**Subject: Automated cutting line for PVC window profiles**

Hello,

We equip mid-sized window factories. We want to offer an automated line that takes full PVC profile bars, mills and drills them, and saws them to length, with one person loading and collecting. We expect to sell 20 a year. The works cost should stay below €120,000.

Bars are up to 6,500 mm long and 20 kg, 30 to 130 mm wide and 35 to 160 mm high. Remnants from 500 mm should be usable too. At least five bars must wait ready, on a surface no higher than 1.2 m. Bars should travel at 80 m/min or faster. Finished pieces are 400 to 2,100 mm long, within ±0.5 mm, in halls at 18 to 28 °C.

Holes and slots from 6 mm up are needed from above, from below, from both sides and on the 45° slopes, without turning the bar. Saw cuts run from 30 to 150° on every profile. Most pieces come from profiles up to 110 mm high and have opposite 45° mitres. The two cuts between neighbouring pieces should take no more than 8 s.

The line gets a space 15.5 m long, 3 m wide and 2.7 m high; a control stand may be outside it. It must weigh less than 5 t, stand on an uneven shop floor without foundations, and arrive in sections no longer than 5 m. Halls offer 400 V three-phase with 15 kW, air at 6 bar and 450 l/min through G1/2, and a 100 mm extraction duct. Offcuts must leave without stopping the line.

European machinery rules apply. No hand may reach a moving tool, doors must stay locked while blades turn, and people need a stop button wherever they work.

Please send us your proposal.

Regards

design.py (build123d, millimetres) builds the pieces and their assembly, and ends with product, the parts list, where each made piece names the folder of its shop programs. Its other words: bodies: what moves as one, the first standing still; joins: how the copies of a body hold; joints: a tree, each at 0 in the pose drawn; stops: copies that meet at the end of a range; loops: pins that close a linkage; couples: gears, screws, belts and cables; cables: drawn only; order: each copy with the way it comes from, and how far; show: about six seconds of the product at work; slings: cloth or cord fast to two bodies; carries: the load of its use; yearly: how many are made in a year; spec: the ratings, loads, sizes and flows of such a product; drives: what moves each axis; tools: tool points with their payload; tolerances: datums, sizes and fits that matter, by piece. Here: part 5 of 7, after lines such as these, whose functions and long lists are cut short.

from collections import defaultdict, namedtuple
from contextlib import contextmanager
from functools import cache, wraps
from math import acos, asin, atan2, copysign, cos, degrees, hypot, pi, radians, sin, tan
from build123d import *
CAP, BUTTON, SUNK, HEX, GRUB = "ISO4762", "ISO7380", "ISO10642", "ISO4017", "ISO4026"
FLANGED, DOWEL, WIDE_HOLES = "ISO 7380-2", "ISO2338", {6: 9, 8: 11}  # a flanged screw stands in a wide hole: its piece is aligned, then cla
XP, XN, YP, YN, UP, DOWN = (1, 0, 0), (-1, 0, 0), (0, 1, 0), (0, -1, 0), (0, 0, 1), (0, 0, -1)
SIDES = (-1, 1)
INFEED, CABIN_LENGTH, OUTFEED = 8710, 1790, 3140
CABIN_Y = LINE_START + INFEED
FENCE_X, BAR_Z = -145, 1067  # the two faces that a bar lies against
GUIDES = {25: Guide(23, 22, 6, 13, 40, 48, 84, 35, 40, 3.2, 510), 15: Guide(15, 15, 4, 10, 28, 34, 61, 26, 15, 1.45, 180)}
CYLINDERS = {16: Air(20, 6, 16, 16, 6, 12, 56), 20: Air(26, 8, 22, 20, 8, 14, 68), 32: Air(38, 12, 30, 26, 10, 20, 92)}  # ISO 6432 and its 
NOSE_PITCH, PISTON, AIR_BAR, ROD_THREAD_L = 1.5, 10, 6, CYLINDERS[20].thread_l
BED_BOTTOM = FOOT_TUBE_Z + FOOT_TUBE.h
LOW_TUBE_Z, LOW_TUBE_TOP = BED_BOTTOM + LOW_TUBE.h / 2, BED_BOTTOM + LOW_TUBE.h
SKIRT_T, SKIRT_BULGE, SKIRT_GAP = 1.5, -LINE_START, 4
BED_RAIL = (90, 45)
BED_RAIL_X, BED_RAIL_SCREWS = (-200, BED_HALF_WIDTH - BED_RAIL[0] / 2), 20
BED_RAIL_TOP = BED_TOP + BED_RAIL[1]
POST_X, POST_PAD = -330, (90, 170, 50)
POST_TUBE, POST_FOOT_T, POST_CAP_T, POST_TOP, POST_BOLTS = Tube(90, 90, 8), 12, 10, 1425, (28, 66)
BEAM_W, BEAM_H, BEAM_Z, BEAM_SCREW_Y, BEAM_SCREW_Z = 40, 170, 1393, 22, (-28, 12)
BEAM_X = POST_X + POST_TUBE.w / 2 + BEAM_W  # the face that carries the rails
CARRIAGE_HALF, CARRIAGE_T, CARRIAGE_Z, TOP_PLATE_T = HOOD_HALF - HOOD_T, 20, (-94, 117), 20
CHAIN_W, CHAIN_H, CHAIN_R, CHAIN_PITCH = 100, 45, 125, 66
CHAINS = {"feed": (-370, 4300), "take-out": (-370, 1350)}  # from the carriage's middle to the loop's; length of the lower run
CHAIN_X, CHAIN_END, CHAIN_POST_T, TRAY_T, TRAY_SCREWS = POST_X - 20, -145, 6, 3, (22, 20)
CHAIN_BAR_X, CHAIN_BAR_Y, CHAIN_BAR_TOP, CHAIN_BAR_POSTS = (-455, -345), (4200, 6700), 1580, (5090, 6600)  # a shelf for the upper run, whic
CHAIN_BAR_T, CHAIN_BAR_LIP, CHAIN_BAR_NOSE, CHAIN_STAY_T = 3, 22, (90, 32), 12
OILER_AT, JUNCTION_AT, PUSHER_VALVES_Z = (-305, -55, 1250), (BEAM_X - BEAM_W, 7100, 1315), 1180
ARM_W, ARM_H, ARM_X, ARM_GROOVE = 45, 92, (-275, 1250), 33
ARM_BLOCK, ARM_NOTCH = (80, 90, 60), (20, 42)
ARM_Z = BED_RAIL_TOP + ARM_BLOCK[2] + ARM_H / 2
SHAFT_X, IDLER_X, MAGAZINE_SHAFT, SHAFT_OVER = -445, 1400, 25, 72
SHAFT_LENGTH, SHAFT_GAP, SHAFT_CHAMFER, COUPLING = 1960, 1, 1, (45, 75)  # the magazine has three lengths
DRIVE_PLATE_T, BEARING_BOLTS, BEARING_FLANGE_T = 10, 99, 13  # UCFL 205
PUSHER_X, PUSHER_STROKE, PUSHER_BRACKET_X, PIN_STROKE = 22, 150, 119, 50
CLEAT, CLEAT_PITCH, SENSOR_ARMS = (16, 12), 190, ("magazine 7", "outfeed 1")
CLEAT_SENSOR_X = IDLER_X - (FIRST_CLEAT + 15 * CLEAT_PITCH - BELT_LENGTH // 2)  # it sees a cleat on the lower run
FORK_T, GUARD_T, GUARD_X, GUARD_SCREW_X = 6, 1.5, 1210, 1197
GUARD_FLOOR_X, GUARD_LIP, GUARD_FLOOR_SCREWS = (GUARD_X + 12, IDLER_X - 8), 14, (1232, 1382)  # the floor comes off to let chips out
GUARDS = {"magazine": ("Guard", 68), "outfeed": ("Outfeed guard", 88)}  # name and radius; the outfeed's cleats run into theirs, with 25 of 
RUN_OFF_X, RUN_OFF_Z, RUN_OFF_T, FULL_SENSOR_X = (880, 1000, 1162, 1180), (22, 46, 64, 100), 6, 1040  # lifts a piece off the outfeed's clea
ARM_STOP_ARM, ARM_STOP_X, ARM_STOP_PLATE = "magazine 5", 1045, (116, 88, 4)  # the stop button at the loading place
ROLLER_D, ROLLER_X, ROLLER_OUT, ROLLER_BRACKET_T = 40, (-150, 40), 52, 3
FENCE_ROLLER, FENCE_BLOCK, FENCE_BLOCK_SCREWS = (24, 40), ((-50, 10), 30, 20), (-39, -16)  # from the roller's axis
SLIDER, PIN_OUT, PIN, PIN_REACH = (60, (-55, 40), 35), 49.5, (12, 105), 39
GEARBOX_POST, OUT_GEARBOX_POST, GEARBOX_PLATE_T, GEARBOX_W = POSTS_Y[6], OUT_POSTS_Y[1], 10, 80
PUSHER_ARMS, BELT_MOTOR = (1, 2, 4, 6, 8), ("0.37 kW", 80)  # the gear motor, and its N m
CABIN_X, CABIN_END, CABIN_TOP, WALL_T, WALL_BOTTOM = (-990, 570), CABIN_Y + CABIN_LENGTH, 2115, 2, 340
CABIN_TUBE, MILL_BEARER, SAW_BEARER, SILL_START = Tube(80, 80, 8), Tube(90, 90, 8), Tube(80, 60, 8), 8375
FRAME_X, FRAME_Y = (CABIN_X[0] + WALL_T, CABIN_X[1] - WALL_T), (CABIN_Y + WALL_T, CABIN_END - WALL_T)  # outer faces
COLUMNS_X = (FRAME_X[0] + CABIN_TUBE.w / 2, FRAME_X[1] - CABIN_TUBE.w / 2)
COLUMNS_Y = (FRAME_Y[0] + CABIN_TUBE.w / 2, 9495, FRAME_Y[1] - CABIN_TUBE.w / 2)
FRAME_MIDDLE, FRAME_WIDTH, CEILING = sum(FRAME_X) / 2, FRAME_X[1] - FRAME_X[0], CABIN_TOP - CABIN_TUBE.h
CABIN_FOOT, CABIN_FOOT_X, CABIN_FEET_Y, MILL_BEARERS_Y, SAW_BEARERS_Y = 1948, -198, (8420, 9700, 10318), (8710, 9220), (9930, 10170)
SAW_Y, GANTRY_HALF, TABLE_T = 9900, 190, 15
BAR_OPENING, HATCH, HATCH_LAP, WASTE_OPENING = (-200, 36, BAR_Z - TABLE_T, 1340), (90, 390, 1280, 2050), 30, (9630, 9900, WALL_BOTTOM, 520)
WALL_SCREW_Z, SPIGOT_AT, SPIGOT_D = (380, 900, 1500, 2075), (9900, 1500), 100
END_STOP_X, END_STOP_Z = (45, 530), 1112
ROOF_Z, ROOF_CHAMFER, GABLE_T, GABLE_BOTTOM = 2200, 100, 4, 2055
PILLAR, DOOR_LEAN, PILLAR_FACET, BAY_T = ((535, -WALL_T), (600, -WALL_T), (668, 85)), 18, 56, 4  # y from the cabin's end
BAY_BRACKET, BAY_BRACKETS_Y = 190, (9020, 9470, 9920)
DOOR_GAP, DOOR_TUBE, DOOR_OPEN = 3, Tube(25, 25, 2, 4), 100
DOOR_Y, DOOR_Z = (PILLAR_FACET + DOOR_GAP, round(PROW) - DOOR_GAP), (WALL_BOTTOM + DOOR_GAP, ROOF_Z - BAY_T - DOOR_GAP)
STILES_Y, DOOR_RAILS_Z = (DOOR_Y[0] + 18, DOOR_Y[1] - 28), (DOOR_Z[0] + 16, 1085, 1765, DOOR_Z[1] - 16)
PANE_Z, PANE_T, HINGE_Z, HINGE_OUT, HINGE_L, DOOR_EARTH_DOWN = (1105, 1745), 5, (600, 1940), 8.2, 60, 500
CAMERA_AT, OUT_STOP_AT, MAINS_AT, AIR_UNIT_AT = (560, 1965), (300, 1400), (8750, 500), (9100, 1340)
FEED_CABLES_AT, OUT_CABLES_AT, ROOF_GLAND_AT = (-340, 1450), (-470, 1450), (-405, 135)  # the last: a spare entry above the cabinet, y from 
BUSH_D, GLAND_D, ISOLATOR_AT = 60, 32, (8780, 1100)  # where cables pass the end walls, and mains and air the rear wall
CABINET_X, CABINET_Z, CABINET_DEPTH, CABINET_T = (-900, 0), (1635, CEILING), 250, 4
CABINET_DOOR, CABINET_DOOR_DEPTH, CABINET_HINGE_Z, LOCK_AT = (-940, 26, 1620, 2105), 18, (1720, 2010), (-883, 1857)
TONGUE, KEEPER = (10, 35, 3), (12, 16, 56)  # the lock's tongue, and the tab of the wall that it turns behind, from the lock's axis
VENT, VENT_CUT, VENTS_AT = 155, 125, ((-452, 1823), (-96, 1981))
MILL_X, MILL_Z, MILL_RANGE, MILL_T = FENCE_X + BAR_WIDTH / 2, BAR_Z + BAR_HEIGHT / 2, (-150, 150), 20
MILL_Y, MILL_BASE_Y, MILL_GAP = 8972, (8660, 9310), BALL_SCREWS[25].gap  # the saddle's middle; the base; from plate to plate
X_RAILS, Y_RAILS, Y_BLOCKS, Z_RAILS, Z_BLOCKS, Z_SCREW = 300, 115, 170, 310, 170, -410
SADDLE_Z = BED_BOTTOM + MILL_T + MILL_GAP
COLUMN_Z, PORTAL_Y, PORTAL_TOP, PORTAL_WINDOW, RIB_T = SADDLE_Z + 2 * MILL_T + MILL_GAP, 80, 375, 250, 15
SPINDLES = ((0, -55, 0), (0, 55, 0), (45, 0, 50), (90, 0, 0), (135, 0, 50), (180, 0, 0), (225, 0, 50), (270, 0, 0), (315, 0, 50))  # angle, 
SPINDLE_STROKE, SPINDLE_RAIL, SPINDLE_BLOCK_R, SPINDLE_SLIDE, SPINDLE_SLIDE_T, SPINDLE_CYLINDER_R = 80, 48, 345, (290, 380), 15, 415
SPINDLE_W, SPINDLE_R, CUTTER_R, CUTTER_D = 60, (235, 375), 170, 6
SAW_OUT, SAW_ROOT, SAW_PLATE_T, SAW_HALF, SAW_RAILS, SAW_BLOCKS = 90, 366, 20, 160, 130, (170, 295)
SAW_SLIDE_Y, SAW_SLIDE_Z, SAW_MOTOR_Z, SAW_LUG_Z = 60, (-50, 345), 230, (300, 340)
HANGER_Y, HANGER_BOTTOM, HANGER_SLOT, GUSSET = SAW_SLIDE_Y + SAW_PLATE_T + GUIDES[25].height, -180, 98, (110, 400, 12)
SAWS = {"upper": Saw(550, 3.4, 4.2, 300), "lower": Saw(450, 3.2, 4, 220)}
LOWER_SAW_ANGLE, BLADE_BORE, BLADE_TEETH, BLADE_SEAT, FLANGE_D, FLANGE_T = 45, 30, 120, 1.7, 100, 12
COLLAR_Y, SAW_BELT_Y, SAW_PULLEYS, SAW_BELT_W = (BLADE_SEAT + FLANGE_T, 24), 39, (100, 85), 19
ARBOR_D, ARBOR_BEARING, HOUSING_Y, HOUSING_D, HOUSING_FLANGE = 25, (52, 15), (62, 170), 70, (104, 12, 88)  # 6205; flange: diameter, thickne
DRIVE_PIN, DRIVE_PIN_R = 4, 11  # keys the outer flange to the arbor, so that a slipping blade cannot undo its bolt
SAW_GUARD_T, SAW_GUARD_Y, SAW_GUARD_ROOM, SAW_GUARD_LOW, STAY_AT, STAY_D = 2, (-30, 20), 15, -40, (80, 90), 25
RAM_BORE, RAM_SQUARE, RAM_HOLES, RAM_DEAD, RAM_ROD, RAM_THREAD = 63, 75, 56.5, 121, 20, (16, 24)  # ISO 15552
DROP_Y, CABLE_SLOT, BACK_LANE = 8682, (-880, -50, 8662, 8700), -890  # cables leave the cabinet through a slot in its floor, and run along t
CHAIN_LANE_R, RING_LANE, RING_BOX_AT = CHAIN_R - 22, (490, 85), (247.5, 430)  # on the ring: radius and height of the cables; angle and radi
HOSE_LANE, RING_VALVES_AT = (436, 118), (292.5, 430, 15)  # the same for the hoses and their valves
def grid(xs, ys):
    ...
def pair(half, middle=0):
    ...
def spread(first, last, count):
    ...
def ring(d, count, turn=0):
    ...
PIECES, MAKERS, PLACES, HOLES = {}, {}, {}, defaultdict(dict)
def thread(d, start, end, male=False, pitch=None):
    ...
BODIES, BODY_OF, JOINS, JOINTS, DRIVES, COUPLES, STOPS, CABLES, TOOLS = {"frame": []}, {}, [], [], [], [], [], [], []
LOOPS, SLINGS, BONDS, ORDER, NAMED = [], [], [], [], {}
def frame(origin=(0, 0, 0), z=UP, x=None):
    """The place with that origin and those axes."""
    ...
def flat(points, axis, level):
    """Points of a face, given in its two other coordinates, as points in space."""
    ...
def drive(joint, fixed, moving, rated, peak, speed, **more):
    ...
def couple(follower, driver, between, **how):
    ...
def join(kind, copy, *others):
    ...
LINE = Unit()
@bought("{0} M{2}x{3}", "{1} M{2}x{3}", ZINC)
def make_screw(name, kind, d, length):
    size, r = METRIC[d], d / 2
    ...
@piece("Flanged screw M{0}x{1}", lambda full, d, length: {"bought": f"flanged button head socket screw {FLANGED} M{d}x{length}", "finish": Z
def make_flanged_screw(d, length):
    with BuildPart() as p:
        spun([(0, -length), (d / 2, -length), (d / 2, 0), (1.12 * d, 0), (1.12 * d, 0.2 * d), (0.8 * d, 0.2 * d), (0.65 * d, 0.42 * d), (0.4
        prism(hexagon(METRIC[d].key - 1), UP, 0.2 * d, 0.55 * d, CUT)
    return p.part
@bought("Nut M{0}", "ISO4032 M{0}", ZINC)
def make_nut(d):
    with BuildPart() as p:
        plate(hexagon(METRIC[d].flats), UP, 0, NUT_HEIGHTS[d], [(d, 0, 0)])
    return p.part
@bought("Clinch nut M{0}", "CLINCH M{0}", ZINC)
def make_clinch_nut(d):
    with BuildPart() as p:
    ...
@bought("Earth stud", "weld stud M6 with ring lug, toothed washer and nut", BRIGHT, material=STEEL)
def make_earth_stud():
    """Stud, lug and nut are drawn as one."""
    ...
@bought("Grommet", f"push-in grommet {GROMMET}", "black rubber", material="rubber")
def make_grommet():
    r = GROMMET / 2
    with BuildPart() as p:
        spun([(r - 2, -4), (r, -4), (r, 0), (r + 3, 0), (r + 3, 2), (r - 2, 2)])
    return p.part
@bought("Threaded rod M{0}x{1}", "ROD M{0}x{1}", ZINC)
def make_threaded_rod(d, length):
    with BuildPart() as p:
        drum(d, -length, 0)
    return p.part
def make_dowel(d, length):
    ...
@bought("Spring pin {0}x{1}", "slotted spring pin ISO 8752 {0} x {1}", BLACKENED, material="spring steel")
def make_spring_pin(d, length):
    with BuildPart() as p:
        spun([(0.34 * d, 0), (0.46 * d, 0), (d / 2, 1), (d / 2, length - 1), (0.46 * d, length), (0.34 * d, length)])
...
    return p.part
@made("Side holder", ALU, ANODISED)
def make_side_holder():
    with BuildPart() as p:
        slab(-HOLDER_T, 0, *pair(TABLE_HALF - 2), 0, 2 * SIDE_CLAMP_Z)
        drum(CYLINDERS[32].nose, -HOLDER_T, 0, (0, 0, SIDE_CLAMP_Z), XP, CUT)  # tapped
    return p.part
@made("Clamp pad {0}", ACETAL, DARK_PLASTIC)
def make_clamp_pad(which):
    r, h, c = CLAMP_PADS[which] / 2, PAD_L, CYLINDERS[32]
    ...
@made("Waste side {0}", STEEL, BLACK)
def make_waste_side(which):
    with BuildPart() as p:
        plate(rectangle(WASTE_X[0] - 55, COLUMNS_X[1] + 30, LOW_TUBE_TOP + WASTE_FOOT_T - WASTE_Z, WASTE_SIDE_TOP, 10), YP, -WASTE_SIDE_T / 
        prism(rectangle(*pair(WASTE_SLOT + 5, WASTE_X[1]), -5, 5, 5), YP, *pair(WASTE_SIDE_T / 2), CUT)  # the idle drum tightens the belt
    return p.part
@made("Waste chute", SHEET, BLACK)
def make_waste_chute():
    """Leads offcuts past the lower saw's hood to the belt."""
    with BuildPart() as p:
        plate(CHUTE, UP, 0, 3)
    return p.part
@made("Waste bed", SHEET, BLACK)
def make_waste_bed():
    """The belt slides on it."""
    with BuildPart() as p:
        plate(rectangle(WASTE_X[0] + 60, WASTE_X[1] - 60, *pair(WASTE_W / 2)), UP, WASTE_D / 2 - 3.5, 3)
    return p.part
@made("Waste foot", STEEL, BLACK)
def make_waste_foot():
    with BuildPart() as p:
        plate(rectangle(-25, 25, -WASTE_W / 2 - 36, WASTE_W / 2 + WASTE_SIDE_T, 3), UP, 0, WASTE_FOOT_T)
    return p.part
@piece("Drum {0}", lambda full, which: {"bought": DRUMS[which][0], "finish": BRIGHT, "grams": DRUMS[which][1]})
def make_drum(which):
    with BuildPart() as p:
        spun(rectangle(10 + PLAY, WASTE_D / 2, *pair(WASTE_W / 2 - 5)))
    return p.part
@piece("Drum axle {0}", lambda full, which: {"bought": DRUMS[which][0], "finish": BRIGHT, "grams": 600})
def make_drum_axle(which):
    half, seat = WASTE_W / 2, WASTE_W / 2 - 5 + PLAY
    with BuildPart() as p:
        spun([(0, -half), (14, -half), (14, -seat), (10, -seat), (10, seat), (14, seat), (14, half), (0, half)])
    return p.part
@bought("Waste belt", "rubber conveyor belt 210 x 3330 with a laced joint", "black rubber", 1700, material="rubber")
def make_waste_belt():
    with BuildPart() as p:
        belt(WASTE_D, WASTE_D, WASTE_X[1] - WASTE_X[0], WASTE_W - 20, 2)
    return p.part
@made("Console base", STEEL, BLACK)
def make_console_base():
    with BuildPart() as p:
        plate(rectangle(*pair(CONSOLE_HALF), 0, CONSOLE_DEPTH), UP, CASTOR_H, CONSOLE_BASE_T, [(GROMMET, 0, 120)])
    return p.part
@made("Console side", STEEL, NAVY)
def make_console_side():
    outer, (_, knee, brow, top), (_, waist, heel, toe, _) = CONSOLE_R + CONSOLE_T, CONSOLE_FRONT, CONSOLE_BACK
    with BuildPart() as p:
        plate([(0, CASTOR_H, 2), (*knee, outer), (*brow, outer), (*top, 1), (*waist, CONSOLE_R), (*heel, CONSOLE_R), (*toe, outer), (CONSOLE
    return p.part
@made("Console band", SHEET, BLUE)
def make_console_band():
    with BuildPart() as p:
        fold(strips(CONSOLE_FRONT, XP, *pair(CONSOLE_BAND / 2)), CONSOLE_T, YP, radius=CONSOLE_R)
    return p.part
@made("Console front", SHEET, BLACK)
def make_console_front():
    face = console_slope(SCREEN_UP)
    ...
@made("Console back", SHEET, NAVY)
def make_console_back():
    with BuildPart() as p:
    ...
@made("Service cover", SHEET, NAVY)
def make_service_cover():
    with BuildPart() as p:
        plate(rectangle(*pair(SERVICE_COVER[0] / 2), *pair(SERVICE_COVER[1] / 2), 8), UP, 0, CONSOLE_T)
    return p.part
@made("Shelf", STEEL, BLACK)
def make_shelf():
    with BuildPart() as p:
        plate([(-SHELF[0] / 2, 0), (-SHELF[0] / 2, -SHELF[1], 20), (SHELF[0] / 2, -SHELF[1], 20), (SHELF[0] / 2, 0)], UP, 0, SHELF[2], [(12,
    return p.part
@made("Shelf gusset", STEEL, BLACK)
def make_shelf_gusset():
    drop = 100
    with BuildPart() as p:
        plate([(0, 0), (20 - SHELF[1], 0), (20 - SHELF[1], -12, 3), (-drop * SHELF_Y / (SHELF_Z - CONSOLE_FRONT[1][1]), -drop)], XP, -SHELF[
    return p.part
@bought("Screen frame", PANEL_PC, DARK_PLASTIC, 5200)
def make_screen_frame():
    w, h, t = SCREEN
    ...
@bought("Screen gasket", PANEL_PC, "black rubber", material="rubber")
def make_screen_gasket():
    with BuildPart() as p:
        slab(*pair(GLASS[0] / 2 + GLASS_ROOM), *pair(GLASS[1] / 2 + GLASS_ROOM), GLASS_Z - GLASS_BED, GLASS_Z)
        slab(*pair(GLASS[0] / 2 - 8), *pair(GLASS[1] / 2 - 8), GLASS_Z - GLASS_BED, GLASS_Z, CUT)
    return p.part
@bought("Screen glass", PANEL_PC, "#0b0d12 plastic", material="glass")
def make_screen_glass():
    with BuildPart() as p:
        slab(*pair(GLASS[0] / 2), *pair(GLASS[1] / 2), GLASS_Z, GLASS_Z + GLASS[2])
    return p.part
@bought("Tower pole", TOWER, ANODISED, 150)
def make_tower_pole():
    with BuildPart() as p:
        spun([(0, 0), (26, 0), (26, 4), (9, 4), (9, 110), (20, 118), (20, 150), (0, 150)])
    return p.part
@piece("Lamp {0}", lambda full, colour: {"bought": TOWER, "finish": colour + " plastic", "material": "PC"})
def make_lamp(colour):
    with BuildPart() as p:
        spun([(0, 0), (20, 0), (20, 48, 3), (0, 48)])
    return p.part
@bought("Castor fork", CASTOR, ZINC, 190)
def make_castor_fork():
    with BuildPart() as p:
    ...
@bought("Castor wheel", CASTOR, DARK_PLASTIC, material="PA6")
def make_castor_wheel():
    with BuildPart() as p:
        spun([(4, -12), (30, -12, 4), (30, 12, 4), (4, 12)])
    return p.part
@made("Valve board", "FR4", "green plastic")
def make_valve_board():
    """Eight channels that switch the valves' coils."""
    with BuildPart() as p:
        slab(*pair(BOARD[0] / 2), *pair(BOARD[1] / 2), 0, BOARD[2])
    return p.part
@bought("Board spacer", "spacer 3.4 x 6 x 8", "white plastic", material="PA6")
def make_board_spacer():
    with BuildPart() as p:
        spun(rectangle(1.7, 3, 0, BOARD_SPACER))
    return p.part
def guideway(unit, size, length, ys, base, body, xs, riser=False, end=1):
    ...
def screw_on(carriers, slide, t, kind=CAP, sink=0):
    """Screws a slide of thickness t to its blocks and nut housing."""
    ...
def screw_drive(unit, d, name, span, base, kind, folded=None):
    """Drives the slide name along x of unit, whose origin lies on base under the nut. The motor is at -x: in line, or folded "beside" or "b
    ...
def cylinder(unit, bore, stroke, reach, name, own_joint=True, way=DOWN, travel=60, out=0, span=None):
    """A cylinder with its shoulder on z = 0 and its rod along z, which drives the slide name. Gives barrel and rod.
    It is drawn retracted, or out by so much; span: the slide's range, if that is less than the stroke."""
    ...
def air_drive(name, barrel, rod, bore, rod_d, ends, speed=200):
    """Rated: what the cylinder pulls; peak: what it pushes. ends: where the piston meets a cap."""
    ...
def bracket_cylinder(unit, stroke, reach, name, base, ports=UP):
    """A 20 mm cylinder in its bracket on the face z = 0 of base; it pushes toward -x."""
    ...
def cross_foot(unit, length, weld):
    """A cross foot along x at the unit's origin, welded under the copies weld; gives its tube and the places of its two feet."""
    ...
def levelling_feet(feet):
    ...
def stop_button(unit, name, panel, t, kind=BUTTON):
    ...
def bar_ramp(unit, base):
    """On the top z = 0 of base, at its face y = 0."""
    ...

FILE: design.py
def energy_chain(unit, ends, first, posts, y):
    """Trays on the posts, and the chain from the carriage at y to just past the middle of its travel."""
    (loop, run), trays = CHAINS[unit.body], {}
    for k, (y0, y1) in enumerate(zip(ends, ends[1:])):
        trays[y0] = LINE.put(make_chain_tray.sized(first + k, y1 - y0), frame((CHAIN_X, (y0 + y1) / 2, POST_TOP), YN, XP), XN, 120)
        for at, (_, cap) in posts.items():
            corners = [(POST_X + s * TRAY_SCREWS[0], at + t * TRAY_SCREWS[1], POST_TOP) for s, t in grid(SIDES, SIDES) if s == t or at in ends]
            if spots := [p for p in corners if y0 < p[1] < y1]:
                LINE.screw(4, spots, UP, TRAY_T, [trays[y0]], cap, SUNK)
    x, top = CHAIN_X + CHAIN_W / 2 - BEAM_X, POST_TOP + TRAY_T + 2 * CHAIN_R - BEAM_Z
    upright = unit.put("Chain post", (x, 0, 0), XN, 20)
    unit.screw(6, [(x + CHAIN_POST_T, v, CARRIAGE_Z[1] + TOP_PLATE_T / 2) for v in (-180, -156)], XN, CHAIN_POST_T, [upright], NAMED[unit.body + " top"], SUNK)
    chain = LINE.put(make_energy_chain.sized(run, loop), (CHAIN_X, y + loop, POST_TOP + TRAY_T + CHAIN_R), in_place="threaded")
    anchor = y + loop + run - 45
    LINE.bolt(5, [(v, anchor, POST_TOP + TRAY_T) for v in pair(25, CHAIN_X)], UP, 7, [chain], trays[max(y0 for y0 in trays if y0 < anchor)], TRAY_T)
    unit.screw(5, [(x, v, top - CHAIN_H / 2) for v in (-180, -156)], XN, 8, [chain], upright, BUTTON, path=[(-25, 0, 0), (0, 60, 0), (0, 0, 200)])
    NAMED[unit.body + " anchor"] = anchor + 60
    SLINGS.append([chain, "frame", unit.body])


def chain_bar(posts):
    bar, stays = LINE.at((0, 0, CHAIN_BAR_TOP)), []
    for y in CHAIN_BAR_POSTS:
        side = bar.at((POST_X, y + POST_TUBE.h / 2, 0))
        stays.append(side.put("Chain bar stay", way=YP, travel=30))
        side.screw(8, [(x, 0, POST_TOP - 80 - CHAIN_BAR_TOP) for x in (-22, 10)], YP, CHAIN_STAY_T, stays[-1:], posts[y][0])
    copy = bar.put("Chain bar")
    for y, stay in zip(CHAIN_BAR_POSTS, stays):
        bar.screw(4, [(x, y + (POST_TUBE.h + CHAIN_STAY_T) / 2, -CHAIN_BAR_T) for x in pair(28, sum(CHAIN_BAR_X) / 2)], UP, CHAIN_BAR_T, [copy], stay, SUNK, length=12)


def oiler(end_plate):
    unit = LINE.at(OILER_AT)
    head = unit.put_unit([("Oiler head", unit.body), ("Oiler bowl", unit.body)], way=YN, travel=40)[0]
    unit.screw(6, [(x, -OILER_AT[1] - 10, 40) for x in pair(26)], YN, 16, [head], end_plate, sink=-OILER_AT[1] - 40)

# ================================================================ layout: magazine and outfeed belts
def pusher(unit, arm, name):
    """A pin rises behind the bar and pushes it to the fence rollers."""
    side = unit.at(frame((PUSHER_X, -ARM_W / 2, -ARM_GROOVE), YN, XP))
    slide = side.joint(name, "slide", (0, 0, 0), XN, (0, PUSHER_STROKE))
    runner = guideway(side.at((-PUSHER_STROKE / 2, 0, 0)), 15, PUSHER_STROKE + 70, [0], arm, name, [PUSHER_STROKE / 2])
    screw_on(runner, slide.put("Pusher slider", travel=40), SLIDER[2], sink=10)
    nose = slide.at(frame((0, SLIDER[1][0], PIN_OUT), YP, UP))
    cylinder(nose, 16, PIN_STROKE, PIN_REACH, name + " pin")
    nose.on(name + " pin").put("Pusher pin", (0, 0, PIN_REACH - CYLINDERS[16].thread_l), travel=75)
    bracket_cylinder(side.at((PUSHER_BRACKET_X - PUSHER_X, 0, 0)), PUSHER_STROKE, PUSHER_BRACKET_X - PUSHER_X - SLIDER[0] // 2 + ROD_THREAD_L, name, arm)


def support_roller(unit, arm, name):
    """The bar runs on it; all are set to one level, and then clamped."""
    bar_ramp(unit.at((0, -ARM_W / 2, ARM_H / 2)), arm)
    z = BAR_Z - ARM_Z - ROLLER_D / 2
    bracket = unit.put("Roller bracket", (0, ARM_W / 2, z), YP, 30)
    unit.screw(6, [(x, ARM_W / 2, ARM_GROOVE) for x in pair(60, sum(ROLLER_X) / 2)], YP, ROLLER_BRACKET_T, [bracket], arm, BUTTON)
    unit.joint(name + " support", "hinge", (0, ROLLER_OUT, z), XP)
    axle = unit.put_unit([("Roller axle", unit.body), ("Support roller", name + " support")], frame((ROLLER_X[0], ROLLER_OUT, z), XP), YP, 50)[0]
    for x, way in zip(ROLLER_X, (XN, XP)):
        unit.screw(6, [(x - way[0] * ROLLER_BRACKET_T, ROLLER_OUT, z)], way, ROLLER_BRACKET_T, [bracket], axle, FLANGED)


def fence_roller(unit, arm, name):
    """The bar runs against it; all are set to one line, and then clamped."""
    seat = unit.at((FENCE_X - FENCE_ROLLER[0] / 2, -(ARM_W + FENCE_BLOCK[1]) / 2, ARM_GROOVE + FENCE_BLOCK[2] / 2))
    seat.screw(6, [(x, FENCE_BLOCK[1] / 2, -FENCE_BLOCK[2] / 2) for x in FENCE_BLOCK_SCREWS], YN, FENCE_BLOCK[1], [seat.put("Fence block", way=YN, travel=40)], arm, FLANGED)
    seat.joint(name + " fence", "hinge", (0, 0, 0), UP).put("Fence roller", travel=30)
    seat.put("Shoulder screw", travel=55)


def arm_stop(unit, arm):
    """The stop button on an arm's side."""
    side, (length, _, t) = unit.at(frame((ARM_STOP_X, -ARM_W / 2, 0), YN, XP)), ARM_STOP_PLATE
    with side.bench("stop", UP, 30):
        mount = side.put("Stop plate")
        stop_button(side.at((0, 8, t)), "magazine", mount, t, SUNK)
    side.screw(6, [(s * (length / 2 - 11), s * ARM_GROOVE, 0) for s in SIDES], UP, t, [mount], arm, BUTTON)


def belt_arm(y, number, shaft, rail_lengths):
    """One arm with its belt; gives the drive pulley and the bearing's ring."""
    unit, half, name, loaded = LINE.at((0, y, ARM_Z)), ARM_W / 2, f"{shaft} {number}", shaft == "magazine"
    nose, tail = unit.at((IDLER_X, 0, 0)), unit.at((SHAFT_X, 0, 0))
    nose.joint(name + " idler", "hinge", (0, 0, 0), YP)
    with unit.bench("arm", path=[(0, 0, 120), (0, 40, 0)]):
        arm = unit.put(make_arm.sized(shaft), frame((sum(ARM_X) / 2, 0, 0), XP))
        carrier = tail.put("Drive plate", (0, -half, 0), YN, 30)
        unit.screw(6, flat(grid((ARM_X[0] + 15, ARM_X[0] + 50), pair(ARM_GROOVE)), YP, -half), YN, DRIVE_PLATE_T, [carrier], arm, BUTTON)
        housing, ring_ = tail.put_unit([("Flange bearing", unit.body), ("Flange bearing ring", shaft)], frame((0, -half - DRIVE_PLATE_T, 0), YN), YN, 30)
        tail.screw(12, [(x, -half - DRIVE_PLATE_T, 0) for x in pair(BEARING_BOLTS / 2)], YN, BEARING_FLANGE_T, [housing], carrier, HEX, length=25)
        with nose.bench("idler", XP, 80):
            axle, idler = nose.put_unit([("Idler axle", unit.body), ("Idler", name + " idler")], frame(z=YP))
            forks = [nose.put("Idler fork", Pos(0, s * (half + FORK_T / 2), 0) * Rot(90 - 90 * s, 0, 0), (0, s, 0), 20) for s in SIDES]
            for s, fork in zip(SIDES, forks):
                nose.screw(6, [(0, s * half, 0)], (0, s, 0), FORK_T, [fork], axle, SUNK)
        pulley = tail.on(shaft).put("Belt pulley", frame(z=YP), YP, 60)
        band = tail.put("Cleated belt", frame(z=YN), in_place="wound")
        with nose.bench("guard", XP, 300):
            rim = nose.put(make_guard_band.sized(*GUARDS[shaft]))
            cheeks = [nose.put(make_guard_cheek.sized(*GUARDS[shaft]), (0, s * (half + FORK_T + GUARD_T / 2), 0), (0, s, 0), 20, [rim]) for s in SIDES]
            edge = unit.at((0, 0, -GUARDS[shaft][1]))
            floor = edge.put("Guard floor", way=DOWN, travel=20)
            edge.bolt(4, [(x, -half - FORK_T - GUARD_T, GUARD_LIP / 2 + 1) for x in GUARD_FLOOR_SCREWS], YN, GUARD_T, [floor], cheeks[0], GUARD_T)
        for s, cheek, fork in zip(SIDES, cheeks, forks):
            unit.screw(6, [(GUARD_SCREW_X, s * half, z) for z in pair(ARM_GROOVE)], (0, s, 0), FORK_T + GUARD_T, [cheek, fork], arm, BUTTON)
        feet = [unit.put("Arm block", (x, 0, -ARM_H / 2), DOWN, 40) for x in BED_RAIL_X]
        for x, foot in zip(BED_RAIL_X, feet):
            unit.screw(6, [(x + 25 * s, -16 * s, -ARM_H / 2) for s in SIDES], DOWN, ARM_BLOCK[2] - 10, [foot], arm, sink=10)
        if loaded and number in PUSHER_ARMS:
            pusher(unit, arm, name + " pusher")
        if name in SENSOR_ARMS:
            NAMED[shaft + " sensor"] = gear_on(unit.at(frame((CLEAT_SENSOR_X, half, -ARM_GROOVE), YP, UP)), "Cleat sensor", arm)
        if name == SENSOR_ARMS[1]:
            gear_on(unit.at(frame((FULL_SENSOR_X, half, ARM_GROOVE), YP, UP)), "Cleat sensor", arm)
        if name == ARM_STOP_ARM:
            arm_stop(unit, arm)
        if not loaded:
            unit.screw(6, [(x, -half, ARM_GROOVE) for x in (RUN_OFF_X[0] + 60, RUN_OFF_X[2] - 20)], YN, RUN_OFF_T, [unit.put("Outfeed ramp", (0, -half, 0), YN, 20)], arm, BUTTON)
        support_roller(unit, arm, name)
    under = next(length[2:] for length in rail_lengths if length[0] < y < length[1])
    for x, foot, rail in zip(BED_RAIL_X, feet, under):
        unit.screw(6, [(x, v, BED_RAIL_TOP - ARM_Z) for v in pair(37)], UP, ARM_BLOCK[2] - 10, [foot], rail, sink=10)
    fence_roller(unit, arm, name)
    couple(name + " idler", shaft, (idler, pulley), belt=band)
    return pulley, ring_


def gearmotor(name, post_y, post_tube):
    """On its post; gives the hub."""
    seat, (power, torque) = LINE.at((SHAFT_X, post_y - POST_TUBE.h / 2, ARM_Z)), BELT_MOTOR
    with seat.bench("gearmotor", YN, 60):
        mount = seat.put("Gearbox plate")
        case, hub = seat.put_unit([(make_gearmotor.sized(power), "frame"), (make_gearmotor_hub.sized(power), name)], frame((0, -GEARBOX_PLATE_T, 0), YN, XP), YN, 30)
        seat.screw(8, flat(grid((-36, 28), pair(36)), YP, -GEARBOX_PLATE_T), YP, GEARBOX_PLATE_T, [mount], case, SUNK)
    seat.screw(8, flat(grid(pair(20, POST_X - SHAFT_X), pair(36)), YP, 0), YN, GEARBOX_PLATE_T, [mount], post_tube)
    drive(name, case, hub, torque, 2 * torque, 168)
    return hub


def belt_table(name, arms_y, rail_lengths, post_y, post_tube):
    """From the cabin outward: a few arms, their length of shaft, and the coupling for the next. The pulleys are clamped with all cleats in line."""
    turning, way, coupling = LINE.joint(name, "hinge", (SHAFT_X, arms_y[0], ARM_Z), YP), YN if arms_y[0] < CABIN_Y else YP, []
    starts = range(arms_y[0] - SHAFT_OVER, arms_y[-1], SHAFT_LENGTH + SHAFT_GAP)
    for start in reversed(starts):
        on_it = lambda y: start < y < start + SHAFT_LENGTH
        hubs = [hub for k, y in enumerate(arms_y) if on_it(y) for hub in belt_arm(y, k + 1, name, rail_lengths)]
        hubs += [gearmotor(name, post_y, post_tube)] if on_it(post_y) else []
        shaft = turning.put(make_belt_shaft.sized(SHAFT_LENGTH), frame((SHAFT_X, start, ARM_Z), YP), way, SHAFT_LENGTH + 10)
        JOINS.extend([hub, shaft, "clamp"] for hub in hubs + coupling)
        if start > starts[0]:
            coupling = [turning.put("Shaft coupling", frame((SHAFT_X, start - SHAFT_GAP / 2, ARM_Z), YP), way, 50)]
            join("clamp", *coupling, shaft)


# ================================================================ layout: cabin
Cabin = namedtuple("Cabin", "sills ties columns tops lintels tables gantries cabinet_sill mill_bearers saw_bearers")


def cabin_frame():
    """The welded frame; columns are listed by side, then along the line. Tubes of one name are drilled alike, in one jig."""
    half, inside, top_z = CABIN_TUBE.h / 2, FRAME_WIDTH - 2 * CABIN_TUBE.w, CABIN_TOP - CABIN_TUBE.h / 2
    cross = lambda which, y, z, weld, way=UP: LINE.put(make_cabin_tube.sized(which, inside), frame((FRAME_MIDDLE, y, z), XP), way, weld=weld)
    long = lambda which, x, y0, z, weld, way=UP: LINE.put(make_cabin_tube.sized(which, FRAME_Y[1] - y0), frame((x, (y0 + FRAME_Y[1]) / 2, z), YP, XN), way, weld=weld)
    with LINE.bench("cabin", UP, 100):
        sills = [long("sill", COLUMNS_X[0], SILL_START, LOW_TUBE_Z, ())]
        ties = [cross("tie", y, LOW_TUBE_Z, sills[:1]) for y in (SILL_START + half, COLUMNS_Y[2])]
        sills.append(long("sill", COLUMNS_X[1], SILL_START, LOW_TUBE_Z, ties, XP))
        LINE.put("Apron", (0, SILL_START, 0), YN, 20, [sills[1], ties[0]])
        mill_bearers = [LINE.put("Mill bearer", frame((FRAME_MIDDLE, y, BED_BOTTOM - MILL_BEARER.h / 2), XP), DOWN, weld=sills) for y in MILL_BEARERS_Y]
        saw_bearers = [LINE.put(make_saw_bearer.sized(k + 1), frame((FRAME_MIDDLE, y, LOW_TUBE_TOP + SAW_BEARER.h / 2), XP), weld=sills) for k, y in enumerate(SAW_BEARERS_Y)]
        for y in BAY_BRACKETS_Y:
            LINE.put("Bay bracket", (FRAME_X[1], y, 0), XP, 20, sills[1:])
        post_at = lambda side, k: Pos(COLUMNS_X[side], COLUMNS_Y[k], (LOW_TUBE_TOP + CEILING) / 2)
        columns = [[LINE.put(make_cabin_tube.sized(f"column {'AB'[side]}", CEILING - LOW_TUBE_TOP), post_at(side, k), weld=[sills[side]]) for k in range(3)] for side in (0, 1)]
        tables = [cross("table tube", y, BAR_Z - TABLE_T - half, [row[k] for row in columns], YN) for k, y in enumerate(COLUMNS_Y)]
        cabinet_sill = cross("shelf tube", COLUMNS_Y[0], CABINET_Z[0] - half, [row[0] for row in columns], YN)
        tops = [long("top tube", x, FRAME_Y[0], top_z, row) for x, row in zip(COLUMNS_X, columns)]
        lintels = [cross("lintel", y, top_z, tops) for y in COLUMNS_Y[::2]]
        gantries = [cross("gantry tube", y, top_z, tops) for y in pair(GANTRY_HALF, SAW_Y)]
        levelling_feet([foot for y in CABIN_FEET_Y for foot in cross_foot(LINE.at((CABIN_FOOT_X, y, 0)), CABIN_FOOT, sills)[1]])
    return Cabin(sills, ties, columns, tops, lintels, tables, gantries, cabinet_sill, mill_bearers, saw_bearers)


def gear_on(unit, name, base, travel=40, sheet_t=None):
    """A bought box, screwed to the face z = 0 of base, or bolted if that is a sheet."""
    copy, lugs = unit.put(make_gear.sized(name), travel=travel), [(0, y, 0) for y in pair(GEAR[name][2] / 2 + 7)]
    if sheet_t:
        unit.bolt(4, lugs, UP, 3, [copy], base, sheet_t)
    else:
        unit.screw(4, lugs, UP, 3, [copy], base, BUTTON)
    return copy


def cabinet(c):
    """The welded box with all that it holds; x across, y up, z out of its back plate."""
    width, height, t = CABINET_X[1] - CABINET_X[0], CABINET_Z[1] - CABINET_Z[0], CABINET_T
    unit = LINE.at(frame((sum(CABINET_X) / 2, FRAME_Y[0] + CABINET_DEPTH, sum(CABINET_Z) / 2), YN, XP))
    with unit.bench("cabinet", UP, 300):
        back = unit.put(make_cabinet_plate.sized("back", width, height), (0, 0, -t))
        side = lambda which, length, at, way: unit.put(make_cabinet_plate.sized(which, length, CABINET_DEPTH), frame((*at, CABINET_DEPTH / 2), way, Vector(DOWN).cross(Vector(way))), weld=[back])
        floor, lid = side("floor", width, (0, -height / 2), YP), side("lid", width, (0, height / 2), YN)
        hinge_side = [side("side", height - 2 * t, (s * width / 2, 0), (-s, 0, 0)) for s in SIDES][1]
        NAMED["cabinet earth"] = unit.at((30 - width / 2, -28, 0)).earth_stud(back)
        NAMED["door earth"] = unit.at(frame((width / 2 - t, -20, 170), XN, UP)).earth_stud(hinge_side)
        slot = LINE.at((sum(CABLE_SLOT[:2]) / 2, sum(CABLE_SLOT[2:]) / 2, CABINET_Z[0] + t))
        slot.screw(4, [(x, (CABLE_SLOT[2] - CABLE_SLOT[3]) / 2 - 6, 0) for x in pair(350)], UP, 6, [slot.put("Cable entry", travel=20)], floor, BUTTON, length=10)
        rows = (["Servo drive"] * 9 + ["Inverter"] * 2 + ["Mains filter"], ["Breakers", "Contactor", "Contactor", "Power supply", "Safety relay", "Bus coupler"])
        for row, y in zip(rows, (85, -115)):
            x = 20 - width / 2
            for name in row:
                gear_on(unit.at((x + GEAR[name][1] / 2, y, 0)), name, back, 260)
                x += GEAR[name][1] + 12
        valve_boards(unit.at((x + 10, y, 0)), back)
    for plate_, tube, s in ((floor, c.cabinet_sill, -1), (lid, c.lintels[0], 1)):
        unit.screw(6, [(x, s * height / 2, CABINET_DEPTH - 25) for x in pair(400)], (0, -s, 0), t, [plate_], tube, BUTTON)
    NAMED["frame earth"] = LINE.at(frame((-780, FRAME_Y[0] + CABIN_TUBE.w, CABINET_Z[0] - CABIN_TUBE.h / 2), YP, DOWN)).earth_stud(c.cabinet_sill)


def hinged(unit, name, heights, fixed, door, span, **more):
    """Two hinges whose axis is z of unit; the door lies toward +y and opens toward +x."""
    unit.joint(name, "hinge", (0, 0, 0), DOWN, span, holds_by="hand", **more)  # shut, it is held by its lock
    for z, post_ in zip(heights, fixed):
        pin, eye = unit.put_unit([("Hinge pin leaf", unit.body), ("Hinge eye leaf", name)], (0, 0, z), XP, 30)
        JOINS.extend([[pin, post_, "weld"], [eye, door, "weld"]])
    STOPS.append({"joint": name, "at": span[1], "between": [eye, pin]})


def walls(c):
    """Gives the infeed wall, the outfeed wall and the rear wall."""
    panels = []
    for name, k, y, way, cables in (("Infeed wall", 0, FRAME_Y[0], YN, FEED_CABLES_AT), ("Outfeed wall", 2, FRAME_Y[1], YP, OUT_CABLES_AT)):
        with LINE.bench("wall", path=[Vector(way) * 45, (0, 0, 1900)]):
            panels.append(LINE.put(name, (0, y + way[1] * WALL_T, 0)))
            face = LINE.at(frame((0, y + way[1] * WALL_T, 0), way, XP))
            bush = LINE.at(frame((cables[0], y + way[1] * WALL_T, cables[1]), way, XP))
            bush.bolt(4, [(0, v, 0) for v in pair(BUSH_D / 2 + 7)], UP, 3, [bush.put("Cable bush", travel=20)], panels[-1], WALL_T)
            if k:
                stop_button(face.at((OUT_STOP_AT[0], -OUT_STOP_AT[1], 0)), "cabin", panels[-1], WALL_T)
            else:
                infeed_fittings(face, panels[-1])
        LINE.screw(6, [(COLUMNS_X[0] - 15, y, z) for z in WALL_SCREW_Z[:3]], way, WALL_T, panels[-1:], c.columns[0][k], BUTTON)
        LINE.screw(6, [(x, y, BAR_Z - TABLE_T - 40) for x in (-600, 250)], way, WALL_T, panels[-1:], c.tables[k], BUTTON)
    with LINE.bench("wall", XN, 200):
        rear = LINE.put("Rear wall", (CABIN_X[0], 0, 0))
        outside = LINE.at(frame((CABIN_X[0], 0, 0), XN, YN))
        spigot = outside.at((-SPIGOT_AT[0], SPIGOT_AT[1], 0))
        spigot.bolt(5, flat(ring(SPIGOT_D + 26, 3, 90), UP, 0), UP, 2, [spigot.put("Extraction spigot", travel=20)], rear, WALL_T)
        outside.put("Mains gland", (-MAINS_AT[0], MAINS_AT[1], 0), travel=20)
        outside.put("Gland nut", (-MAINS_AT[0], MAINS_AT[1], -WALL_T), DOWN, 20)
        for name, (y, z) in (("Air unit", AIR_UNIT_AT), ("Main switch", ISOLATOR_AT)):
            gear_on(outside.at((-y, z, 0)), name, rear, sheet_t=WALL_T)
        outside.at((-AIR_UNIT_AT[0], AIR_UNIT_AT[1] - 160, 0)).grommet(rear)
        for z in (1300, 1500):
            gear_on(LINE.at(frame((FRAME_X[0], 9660, z), XP)), "Valve island", rear, sheet_t=WALL_T)
    for y, column in zip(COLUMNS_Y, c.columns[0]):
        LINE.screw(6, [(FRAME_X[0], y, z) for z in WALL_SCREW_Z[:3]], XN, WALL_T, [rear], column, BUTTON)
    return (*panels, rear)


def infeed_fittings(face, wall):
    """On the wall's outer face: x as in the line, y up."""
    hatch = LINE.put("Hatch", (0, CABIN_Y, 0), YN, 20)
    face.bolt(5, flat(grid((HATCH[0] + 16, HATCH[1] - 16), spread(HATCH[2] + 36, HATCH[3] - 36, 3)), UP, 0), UP, WALL_T, [hatch], wall, WALL_T, captive=True)
    stop = face.put("End stop", frame((sum(END_STOP_X) / 2, END_STOP_Z, BED_RAIL[1] / 2), XP), travel=20)
    face.screw(6, [(x, END_STOP_Z, 0) for x in (100, 420)], DOWN, WALL_T, [wall], stop, BUTTON)
    NAMED["hinge pads"] = [cabinet_hinge_line().put("Hinge pad", (-HINGE_OUT, 0, -z), XP, 20, [wall]) for z in CABINET_HINGE_Z]


def cabinet_hinge_line():
    return LINE.at(frame((CABINET_DOOR[1], CABIN_Y - CABINET_DOOR_DEPTH - HINGE_OUT, 0), DOWN, YN))


def cabinet_door():
    face = LINE.on("cabinet door").at(frame((0, CABIN_Y - CABINET_DOOR_DEPTH, 0), YN, XP))
    with face.bench("cabinet door", path=[(0, -22, 0), (0, 0, 60)]):  # it is hung with its tongue turned aside
        door = face.put("Cabinet door")
        lock = face.at((*LOCK_AT, 0))
        housing, spindle_ = lock.put_unit([("Cabinet lock", lock.body), ("Lock spindle", "cabinet lock")], travel=30)
        lock.put("Lock nut", (0, 0, -SKIRT_T), DOWN, 30)
        tongue = lock.joint("cabinet lock", "hinge", (0, 0, 0), DOWN, (0, 90), holds_by=[housing, spindle_]).put("Lock tongue", way=DOWN, travel=10)
        lock.screw(4, [(0, 0, TONGUE_Z)], DOWN, TONGUE[2], [tongue], spindle_, BUTTON)
        STOPS.extend({"joint": "cabinet lock", "at": at, "between": [tongue, housing]} for at in (0, 90))
        BONDS.append([NAMED["door earth"], face.at(frame((-120, 1815, -SKIRT_T), DOWN, XP)).earth_stud(door)])
    hinged(cabinet_hinge_line(), "cabinet door", [-z for z in CABINET_HINGE_Z], NAMED["hinge pads"], door, (0, DOOR_OPEN), after={"cabinet lock": 90})
    for which, at in zip(("fan", "outlet"), VENTS_AT):  # after the hinges are welded on
        unit = face.at((*at, 0))
        unit.bolt(5, [(v, v, 0) for v in pair(69)], UP, 8, [unit.put(make_vent.sized(which), travel=50)], door, SKIRT_T, captive=True)


def roof(c, rear):
    unit = LINE.at((0, CABIN_Y, 0))
    with unit.bench("roof", UP, 420):
        sheet = unit.put("Roof")
        gables = [unit.put(name, (x, 0, 0), way, 20, [sheet]) for name, x, way in (("Rear gable", CABIN_X[0], XN), ("Front gable", FRAME_X[1], XP))]
        unit.put("Mains gland", (*ROOF_GLAND_AT, ROOF_Z), travel=20)
        unit.put("Gland nut", (*ROOF_GLAND_AT, ROOF_Z - WALL_T), DOWN, 20)
    for x, way, through, tube in zip(FRAME_X, (XN, XP), ([gables[0], rear], gables[1:]), c.tops):
        unit.screw(6, [(x, y, WALL_SCREW_Z[3]) for y in spread(295, CABIN_LENGTH - 295, 3)], way, GABLE_T + WALL_T * (way == XN), through, tube, BUTTON)


def bay(c, end_walls):
    """Pillars, floor and canopy, and the two doors between them."""
    middle = (WALL_BOTTOM + ROOF_Z - BAY_T) / 2
    ends = [LINE.at((0, CABIN_Y, middle)), LINE.at(Pos(0, CABIN_END, middle) * Rot(180, 0, 0))]
    faces = [end.at(Pos(*PILLAR[2], 0) * Rot(0, 0, -DOOR_LEAN)) for end in ends]
    studs = [end.at(frame((FRAME_X[1], WALL_T + CABIN_TUBE.w / 2, -s * DOOR_EARTH_DOWN), XP, YP)).earth_stud(column) for end, s, column in zip(ends, (1, -1), c.columns[1][::2])]
    with LINE.bench("bay", XP, 300):
        floor = LINE.put("Bay plate", (0, CABIN_Y, WALL_BOTTOM))
        pillars = [end.put("Pillar", way=XP, weld=[floor]) for end in ends]
        canopy = LINE.put("Bay plate", (0, CABIN_Y, ROOF_Z), weld=pillars)
        locks = []
        for face, s in zip(faces, (1, -1)):
            seat = face.at(Pos(-WALL_T - DOOR_TUBE.w, DOOR_Y[1] - 160, s * (ROOF_Z - BAY_T - middle)) * Rot(90 - 90 * s, 0, 0))
            locks.append(seat.put("Guard lock", way=DOWN, travel=30))
            seat.screw(5, [(-20, y, 0) for y in pair(45)], UP, BAY_T, [canopy], locks[-1], SUNK, length=16)
        seat = LINE.at(frame((CAMERA_AT[0], CABIN_Y - WALL_T, CAMERA_AT[1]), YN, XP))
        seat.bolt(5, [(20, y, 0) for y in pair(27)], UP, 6, [seat.put("Camera", travel=20)], pillars[0], WALL_T)
    for end, pillar, wall, column in zip(ends, pillars, end_walls, c.columns[1][::2]):
        end.screw(6, [(PILLAR[0][0] + 14, WALL_T, z) for z in spread(-740, 740, 4)], YN, 2 * WALL_T, [pillar, wall], column, BUTTON)
    for face, s, name, pillar, lock, earth in zip(faces, (1, -1), ("near door", "far door"), pillars, locks, studs):
        sheet, top_rail = door(face.on(name), s, middle, earth)
        hinged(face.at((HINGE_OUT, PILLAR_FACET + DOOR_GAP / 2, 0)), name, [s * (z - middle) for z in HINGE_Z], [pillar] * 2, sheet, (0, DOOR_OPEN))
        STOPS.append({"joint": name, "at": 0, "between": [top_rail, lock]})


def door(unit, s, middle, earth):
    """x points outward and y to the prow; s is -1 where the unit's z points down."""
    upright = lambda x: Pos(x, 0, -s * middle) * Rot(0, 90 - 90 * s, 0)
    level, tube_x = lambda z: s * (z - middle), -WALL_T - DOOR_TUBE.w / 2
    with unit.bench("door", XP, 60):
        sheet = unit.put("Door sheet", upright(-WALL_T / 2))
        stiles = [unit.put(make_door_tube.sized("stile", DOOR_Z[1] - DOOR_Z[0] - 7), Pos(tube_x, y, level(sum(DOOR_Z) / 2)) * Rot(90 - 90 * s, 0, 0), XN, 30, [sheet]) for y in STILES_Y]
        rail = make_door_tube.sized("rail", STILES_Y[1] - STILES_Y[0] - DOOR_TUBE.w)
        rails_ = [unit.put(rail, frame((tube_x, sum(STILES_Y) / 2, level(z)), YP), XN, 30, [sheet, *stiles]) for z in DOOR_RAILS_Z]
        pane = unit.put("Pane", upright(PANE_T / 2), XP, 20)
        unit.bolt(5, [(0, y, level(z)) for y, z in grid(spread(STILES_Y[0] + 30, STILES_Y[1] - 30, 3), (PANE_Z[0] + 11, PANE_Z[1] - 11))], XP, PANE_T, [pane], sheet, WALL_T)
        BONDS.append([earth, unit.at(frame((-WALL_T - DOOR_TUBE.w, STILES_Y[0], -s * (DOOR_EARTH_DOWN + 100)), XN, (0, 0, -s))).earth_stud(stiles[0])])
        grip = unit.at(frame((0, STILES_Y[1] - 50, level(980)), XP, UP))
        grip.screw(6, [(x, 0, 0) for x in pair(60)], DOWN, WALL_T, [sheet], grip.put("Door handle", travel=20), BUTTON, length=16)
    return sheet, rails_[-1]


# ================================================================ layout: milling unit, saws, clamps, waste conveyor
def screw_axis(face, name, base, rails_at, blocks_at, kind="850 W", screw_at=0):
    """An axis of the milling unit on the face z = 0 of base, along x; gives its blocks and nut housing."""
    face.joint(name, "slide", (0, 0, 0), XP, MILL_RANGE)
    length = round(MILL_RANGE[1] - MILL_RANGE[0] + 2 * blocks_at + GUIDES[25].block_l + 10)
    return guideway(face, 25, length, pair(rails_at), base, name, pair(blocks_at), True, -1) + [screw_drive(face.at((0, screw_at, 0)), 25, name, MILL_RANGE, base, kind)]


def spindle(unit, ring_plate, name):
    """x runs outward from the ring's middle, z away from its plate."""
    slide = unit.joint(name + " feed", "slide", (SPINDLE_BLOCK_R, 0, 0), XN, (0, SPINDLE_STROKE))
    track = unit.at((SPINDLE_BLOCK_R - SPINDLE_STROKE / 2, SPINDLE_RAIL, 0))
    runner = guideway(track, 15, SPINDLE_STROKE + 80, [0], ring_plate, slide.body, [SPINDLE_STROKE / 2])
    top = GUIDES[15].height + SPINDLE_SLIDE_T
    axis = slide.at((0, 0, top + SPINDLE_W / 2))
    axis.joint(name, "hinge", (SPINDLE_R[0], 0, 0), XN)
    with slide.bench("spindle", UP, 40):
        base = slide.put("Spindle slide")
        housing, shaft = axis.put_unit([("Spindle housing", slide.body), ("Spindle shaft", name)], travel=30)
        slide.screw(5, flat(grid((SPINDLE_SLIDE[0] + 12, SPINDLE_SLIDE[1] - 22), pair(22)), UP, top), DOWN, SPINDLE_SLIDE_T, [base], housing, SUNK)
        cutter = axis.on(name).put("Cutter", way=XN, travel=32)
    join("clamp", cutter, shaft)
    screw_on(runner, base, SPINDLE_SLIDE_T)
    bracket_cylinder(unit.at((SPINDLE_CYLINDER_R, 0, 0)), SPINDLE_STROKE, SPINDLE_CYLINDER_R - SPINDLE_SLIDE[1] + ROD_THREAD_L, slide.body, ring_plate, YP)
    drive(name, housing, shaft, 0.29, 0.45, 108000)
    return cutter, axis.point((CUTTER_R, 0, 0))


def milling_unit(c):
    """Built on the bench: X along the bar, Y across it, Z up, and the ring of nine spindles."""
    floor = LINE.at((MILL_X, MILL_Y, BED_BOTTOM + MILL_T))
    with LINE.bench("milling unit", path=[(0, 0, 120), (1500, 0, 0)]):
        base = floor.put("Mill base")
        carriers = screw_axis(floor.at(Rot(0, 0, -90)), "mill x", base, X_RAILS, Y_RAILS)
        saddle_unit = LINE.on("mill x").at((MILL_X, MILL_Y, SADDLE_Z))
        saddle = saddle_unit.put("Saddle", travel=30)
        screw_on(carriers, saddle, MILL_T, SUNK)
        carriers = screw_axis(saddle_unit.at((0, 0, MILL_T)), "mill y", saddle, Y_RAILS, Y_BLOCKS)
        column = LINE.on("mill y").at((MILL_X, MILL_Y, COLUMN_Z))
        middle = column.at((0, PORTAL_Y, MILL_Z - COLUMN_Z))
        with column.bench("column", UP, 30):
            foot = column.put("Column foot")
            portal = middle.put("Portal", weld=[foot])
            for x in pair(Z_RAILS - 30):
                column.put("Portal rib", (x, 0, 0), YN, 30, [foot, portal])
        screw_on(carriers, foot, MILL_T, SUNK)
        carriers = screw_axis(middle.at(frame(z=YP, x=DOWN)), "mill z", portal, Z_RAILS, Z_BLOCKS, "850 W brake", -Z_SCREW)
        face = middle.on("mill z").at(frame((0, MILL_GAP + MILL_T, 0), YP, XP))
        ring_plate = face.put("Ring plate", travel=30)
        screw_on(carriers, ring_plate, MILL_T, SUNK)
        tips = [spindle(face.at(Rot(0, 0, angle) * Pos(out, side, 0)), ring_plate, f"spindle {k + 1}") for k, (angle, side, out) in enumerate(SPINDLES)]
        gear_on(face.at(Rot(0, 0, RING_BOX_AT[0]) * Pos(RING_BOX_AT[1], 0, 0)), "Ring box", ring_plate)
        gear_on(face.at(Rot(0, 0, RING_VALVES_AT[0]) * Pos(*RING_VALVES_AT[1:], 0) * Rot(0, 0, -90)), "Valve island", ring_plate)
    for y, bearer in zip(MILL_BEARERS_Y, c.mill_bearers):
        floor.screw(8, [(x, y - MILL_Y, -MILL_T) for x in (*pair(X_RAILS + 50), *pair(170))], UP, MILL_T, [base], bearer, length=30, path=[(0, 0, 35), (0, 0, 65) if y < MILL_Y else (0, 130, 0)])
    TOOLS.append({"on": tips[7][0], "at": tips[7][1], "payload_kg": 0})


def saw_hanger(unit, which):
    root = unit.put(make_saw_root.sized(which))
    hanger = unit.put("Hanger", way=DOWN, weld=[root])
    for x in pair(SAW_HALF - 12):
        unit.put("Hanger gusset", (x, 0, 0), YP, 30, [root, hanger])
    return root, hanger

def saw(unit, which, hanger, ram_z, through):
    """Slide, motor, arbor, cylinder, guard and blade. The cylinder's face lies at ram_z, and its screws pass the copies through."""
    s, name, face_y = SAWS[which], which + " saw", SAW_SLIDE_Y + SAW_PLATE_T
    slide = unit.joint(name, "slide", (-SAW_OUT, 0, SAW_ROOT), DOWN, (0, s.stroke))
    length, middle = SAW_ROOT - HANGER_BOTTOM - 16, (SAW_ROOT + HANGER_BOTTOM) / 2
    carriers = guideway(unit.at(frame((0, HANGER_Y, middle), YN, UP)), 25, length, pair(SAW_RAILS), hanger, name, [z - middle for z in SAW_BLOCKS], end=-1)
    axis, motor = (slide.at(frame((0, 0, z), YP, UP)) for z in (0, SAW_MOTOR_Z))
    arbor_unit = axis.joint(which + " blade", "hinge", (0, 0, 0), UP)
    motor.joint(which + " motor", "hinge", (0, 0, 0), UP)
    with slide.bench("saw slide", YN, 400):
        base = slide.put("Saw slide")
        lug = slide.put("Saw lug", way=YN, travel=30)
        slide.screw(8, [(-SAW_OUT, SAW_SLIDE_Y, z) for z in pair(10, sum(SAW_LUG_Z) / 2)], YP, SAW_PLATE_T, [base], lug, SUNK)
        housing = axis.put("Arbor housing", travel=30)
        axis.screw(8, flat(ring(HOUSING_FLANGE[2], 4, 45), UP, face_y), UP, HOUSING_FLANGE[1], [housing], base)
        rings = []
        for y, way in zip((HOUSING_Y[0], HOUSING_Y[1] - ARBOR_BEARING[1]), (DOWN, UP)):
            outer, inner = axis.put_unit([("Bearing outer ring", name), ("Bearing inner ring", arbor_unit.body)], (0, 0, y), way, 20)
            join("press", outer, housing)
            rings.append(inner)
            if way == DOWN:
                arbor_unit.put("Arbor sleeve", travel=100)
        with axis.bench("arbor", DOWN, 130):
            arbor = arbor_unit.put("Arbor")
            wheel = arbor_unit.put(make_ribbed_pulley.sized(SAW_PULLEYS[0], ARBOR_D), (0, 0, SAW_BELT_Y), travel=150)
        axis.screw(10, [(0, 0, HOUSING_Y[1] - 1)], UP, 7, [arbor_unit.put("Arbor cap", (0, 0, HOUSING_Y[1]), travel=20)], arbor)
        stator, rotor = motor.put_unit([("Saw motor", name), ("Saw rotor", which + " motor")], frame((0, 0, face_y), DOWN, YN), UP, 60)
        motor.screw(8, flat(ring(130, 4, 45), UP, face_y), DOWN, SAW_PLATE_T, [base], stator, SUNK)
        pulley = motor.on(which + " motor").put(make_ribbed_pulley.sized(SAW_PULLEYS[1], 24), (0, 0, SAW_BELT_Y), DOWN, 35)
        JOINS.extend([[wheel, arbor, "clamp"], [pulley, rotor, "clamp"], *([ring_, arbor, "press"] for ring_ in rings)])
        couple(which + " motor", which + " blade", (pulley, wheel), belt=axis.put("Saw belt", (0, 0, SAW_BELT_Y), in_place="wound"))
    screw_on(carriers, base, SAW_PLATE_T, SUNK)
    saw_cylinder(unit, which, ram_z, through)
    with slide.bench("saw guard", YN, 120):
        hood_ = slide.put(make_saw_hood.sized(s.blade))
        cheeks = [slide.put(make_saw_cheek.sized(s.blade), (0, y, 0), way, 20, [hood_]) for y, way in ((SAW_GUARD_Y[0], YN), (SAW_GUARD_Y[1] - SAW_GUARD_T, YP))]
        stays = [slide.put("Hood stay", frame((x, SAW_GUARD_Y[1], STAY_AT[1]), YP), YP, 20, cheeks[1:]) for x in pair(STAY_AT[0])]
    for x, stay in zip(pair(STAY_AT[0]), stays):
        slide.screw(8, [(x, SAW_SLIDE_Y, STAY_AT[1])], YP, SAW_PLATE_T, [base], stay, length=35)
    join("press", arbor_unit.put(make_dowel.sized(DRIVE_PIN, 3 * DRIVE_PIN), (DRIVE_PIN_R, 0, -BLADE_SEAT - 4 - DRIVE_PIN), DOWN, 20), arbor)
    arbor_unit.put(make_blade_flange.sized("inner"), (0, 0, BLADE_SEAT), DOWN, 60)
    arbor_unit.put(make_blade.sized(s.blade, s.body), (0, 0, BLADE_SEAT), path=[(0, 0, -15), (-400, 0, 0)])
    flange = arbor_unit.put(make_blade_flange.sized("outer"), frame((0, 0, BLADE_SEAT - s.body), DOWN), DOWN, 40)
    axis.screw(12, [(0, 0, -BLADE_SEAT - 4)], DOWN, FLANGE_T + s.body - 2 * BLADE_SEAT - 4, [flange], arbor, HEX)
    drive(which + " blade", stator, rotor, 8.6, 20, 14640)

def saw_cylinder(unit, which, ram_z, through):
    name, stroke = which + " saw", SAWS[which].stroke
    seat, reach = unit.at((-SAW_OUT, 0, ram_z)), ram_z - SAW_LUG_Z[1] + RAM_THREAD[1]
    rod = make_saw_rod.sized(stroke, reach)
    PIECES[rod]["threads"] = [thread(RAM_THREAD[0], (0, 0, -reach), (0, 0, RAM_THREAD[1] - reach), True)]
    barrel, rod = seat.put_unit([(make_saw_cylinder.sized(stroke), unit.body), (rod, name)], travel=reach + 5)
    seat.screw(8, flat(grid(pair(RAM_HOLES / 2), pair(RAM_HOLES / 2)), UP, 0), DOWN, ram_z - SAW_ROOT, through, barrel)
    air_drive(name, barrel, rod, RAM_BORE, RAM_ROD, (0, stroke), 150)


def lower_saw(c):
    turn = Pos(FENCE_X, SAW_Y, LOW_TUBE_TOP + SAW_BEARER.h + SAW_PLATE_T + SAW_ROOT) * Rot(0, 0, LOWER_SAW_ANGLE)
    unit = LINE.at(turn * Pos(SAW_OUT, 0, 0) * Rot(0, 180, 0))
    with LINE.bench("lower saw", path=[(0, 0, 315), (1500, 0, 0)]):
        root, hanger = saw_hanger(unit, "lower")
        saw(unit, "lower", hanger, SAW_ROOT + SAW_PLATE_T, [root])
    for y, s, xs, bearer in zip(SAW_BEARERS_Y, (1, -1), ((-150, -100), (-220, -170)), c.saw_bearers):
        LINE.screw(8, [(x, y + 20 * s, LOW_TUBE_TOP + SAW_BEARER.h) for x in xs], UP, SAW_PLATE_T, [root], bearer)
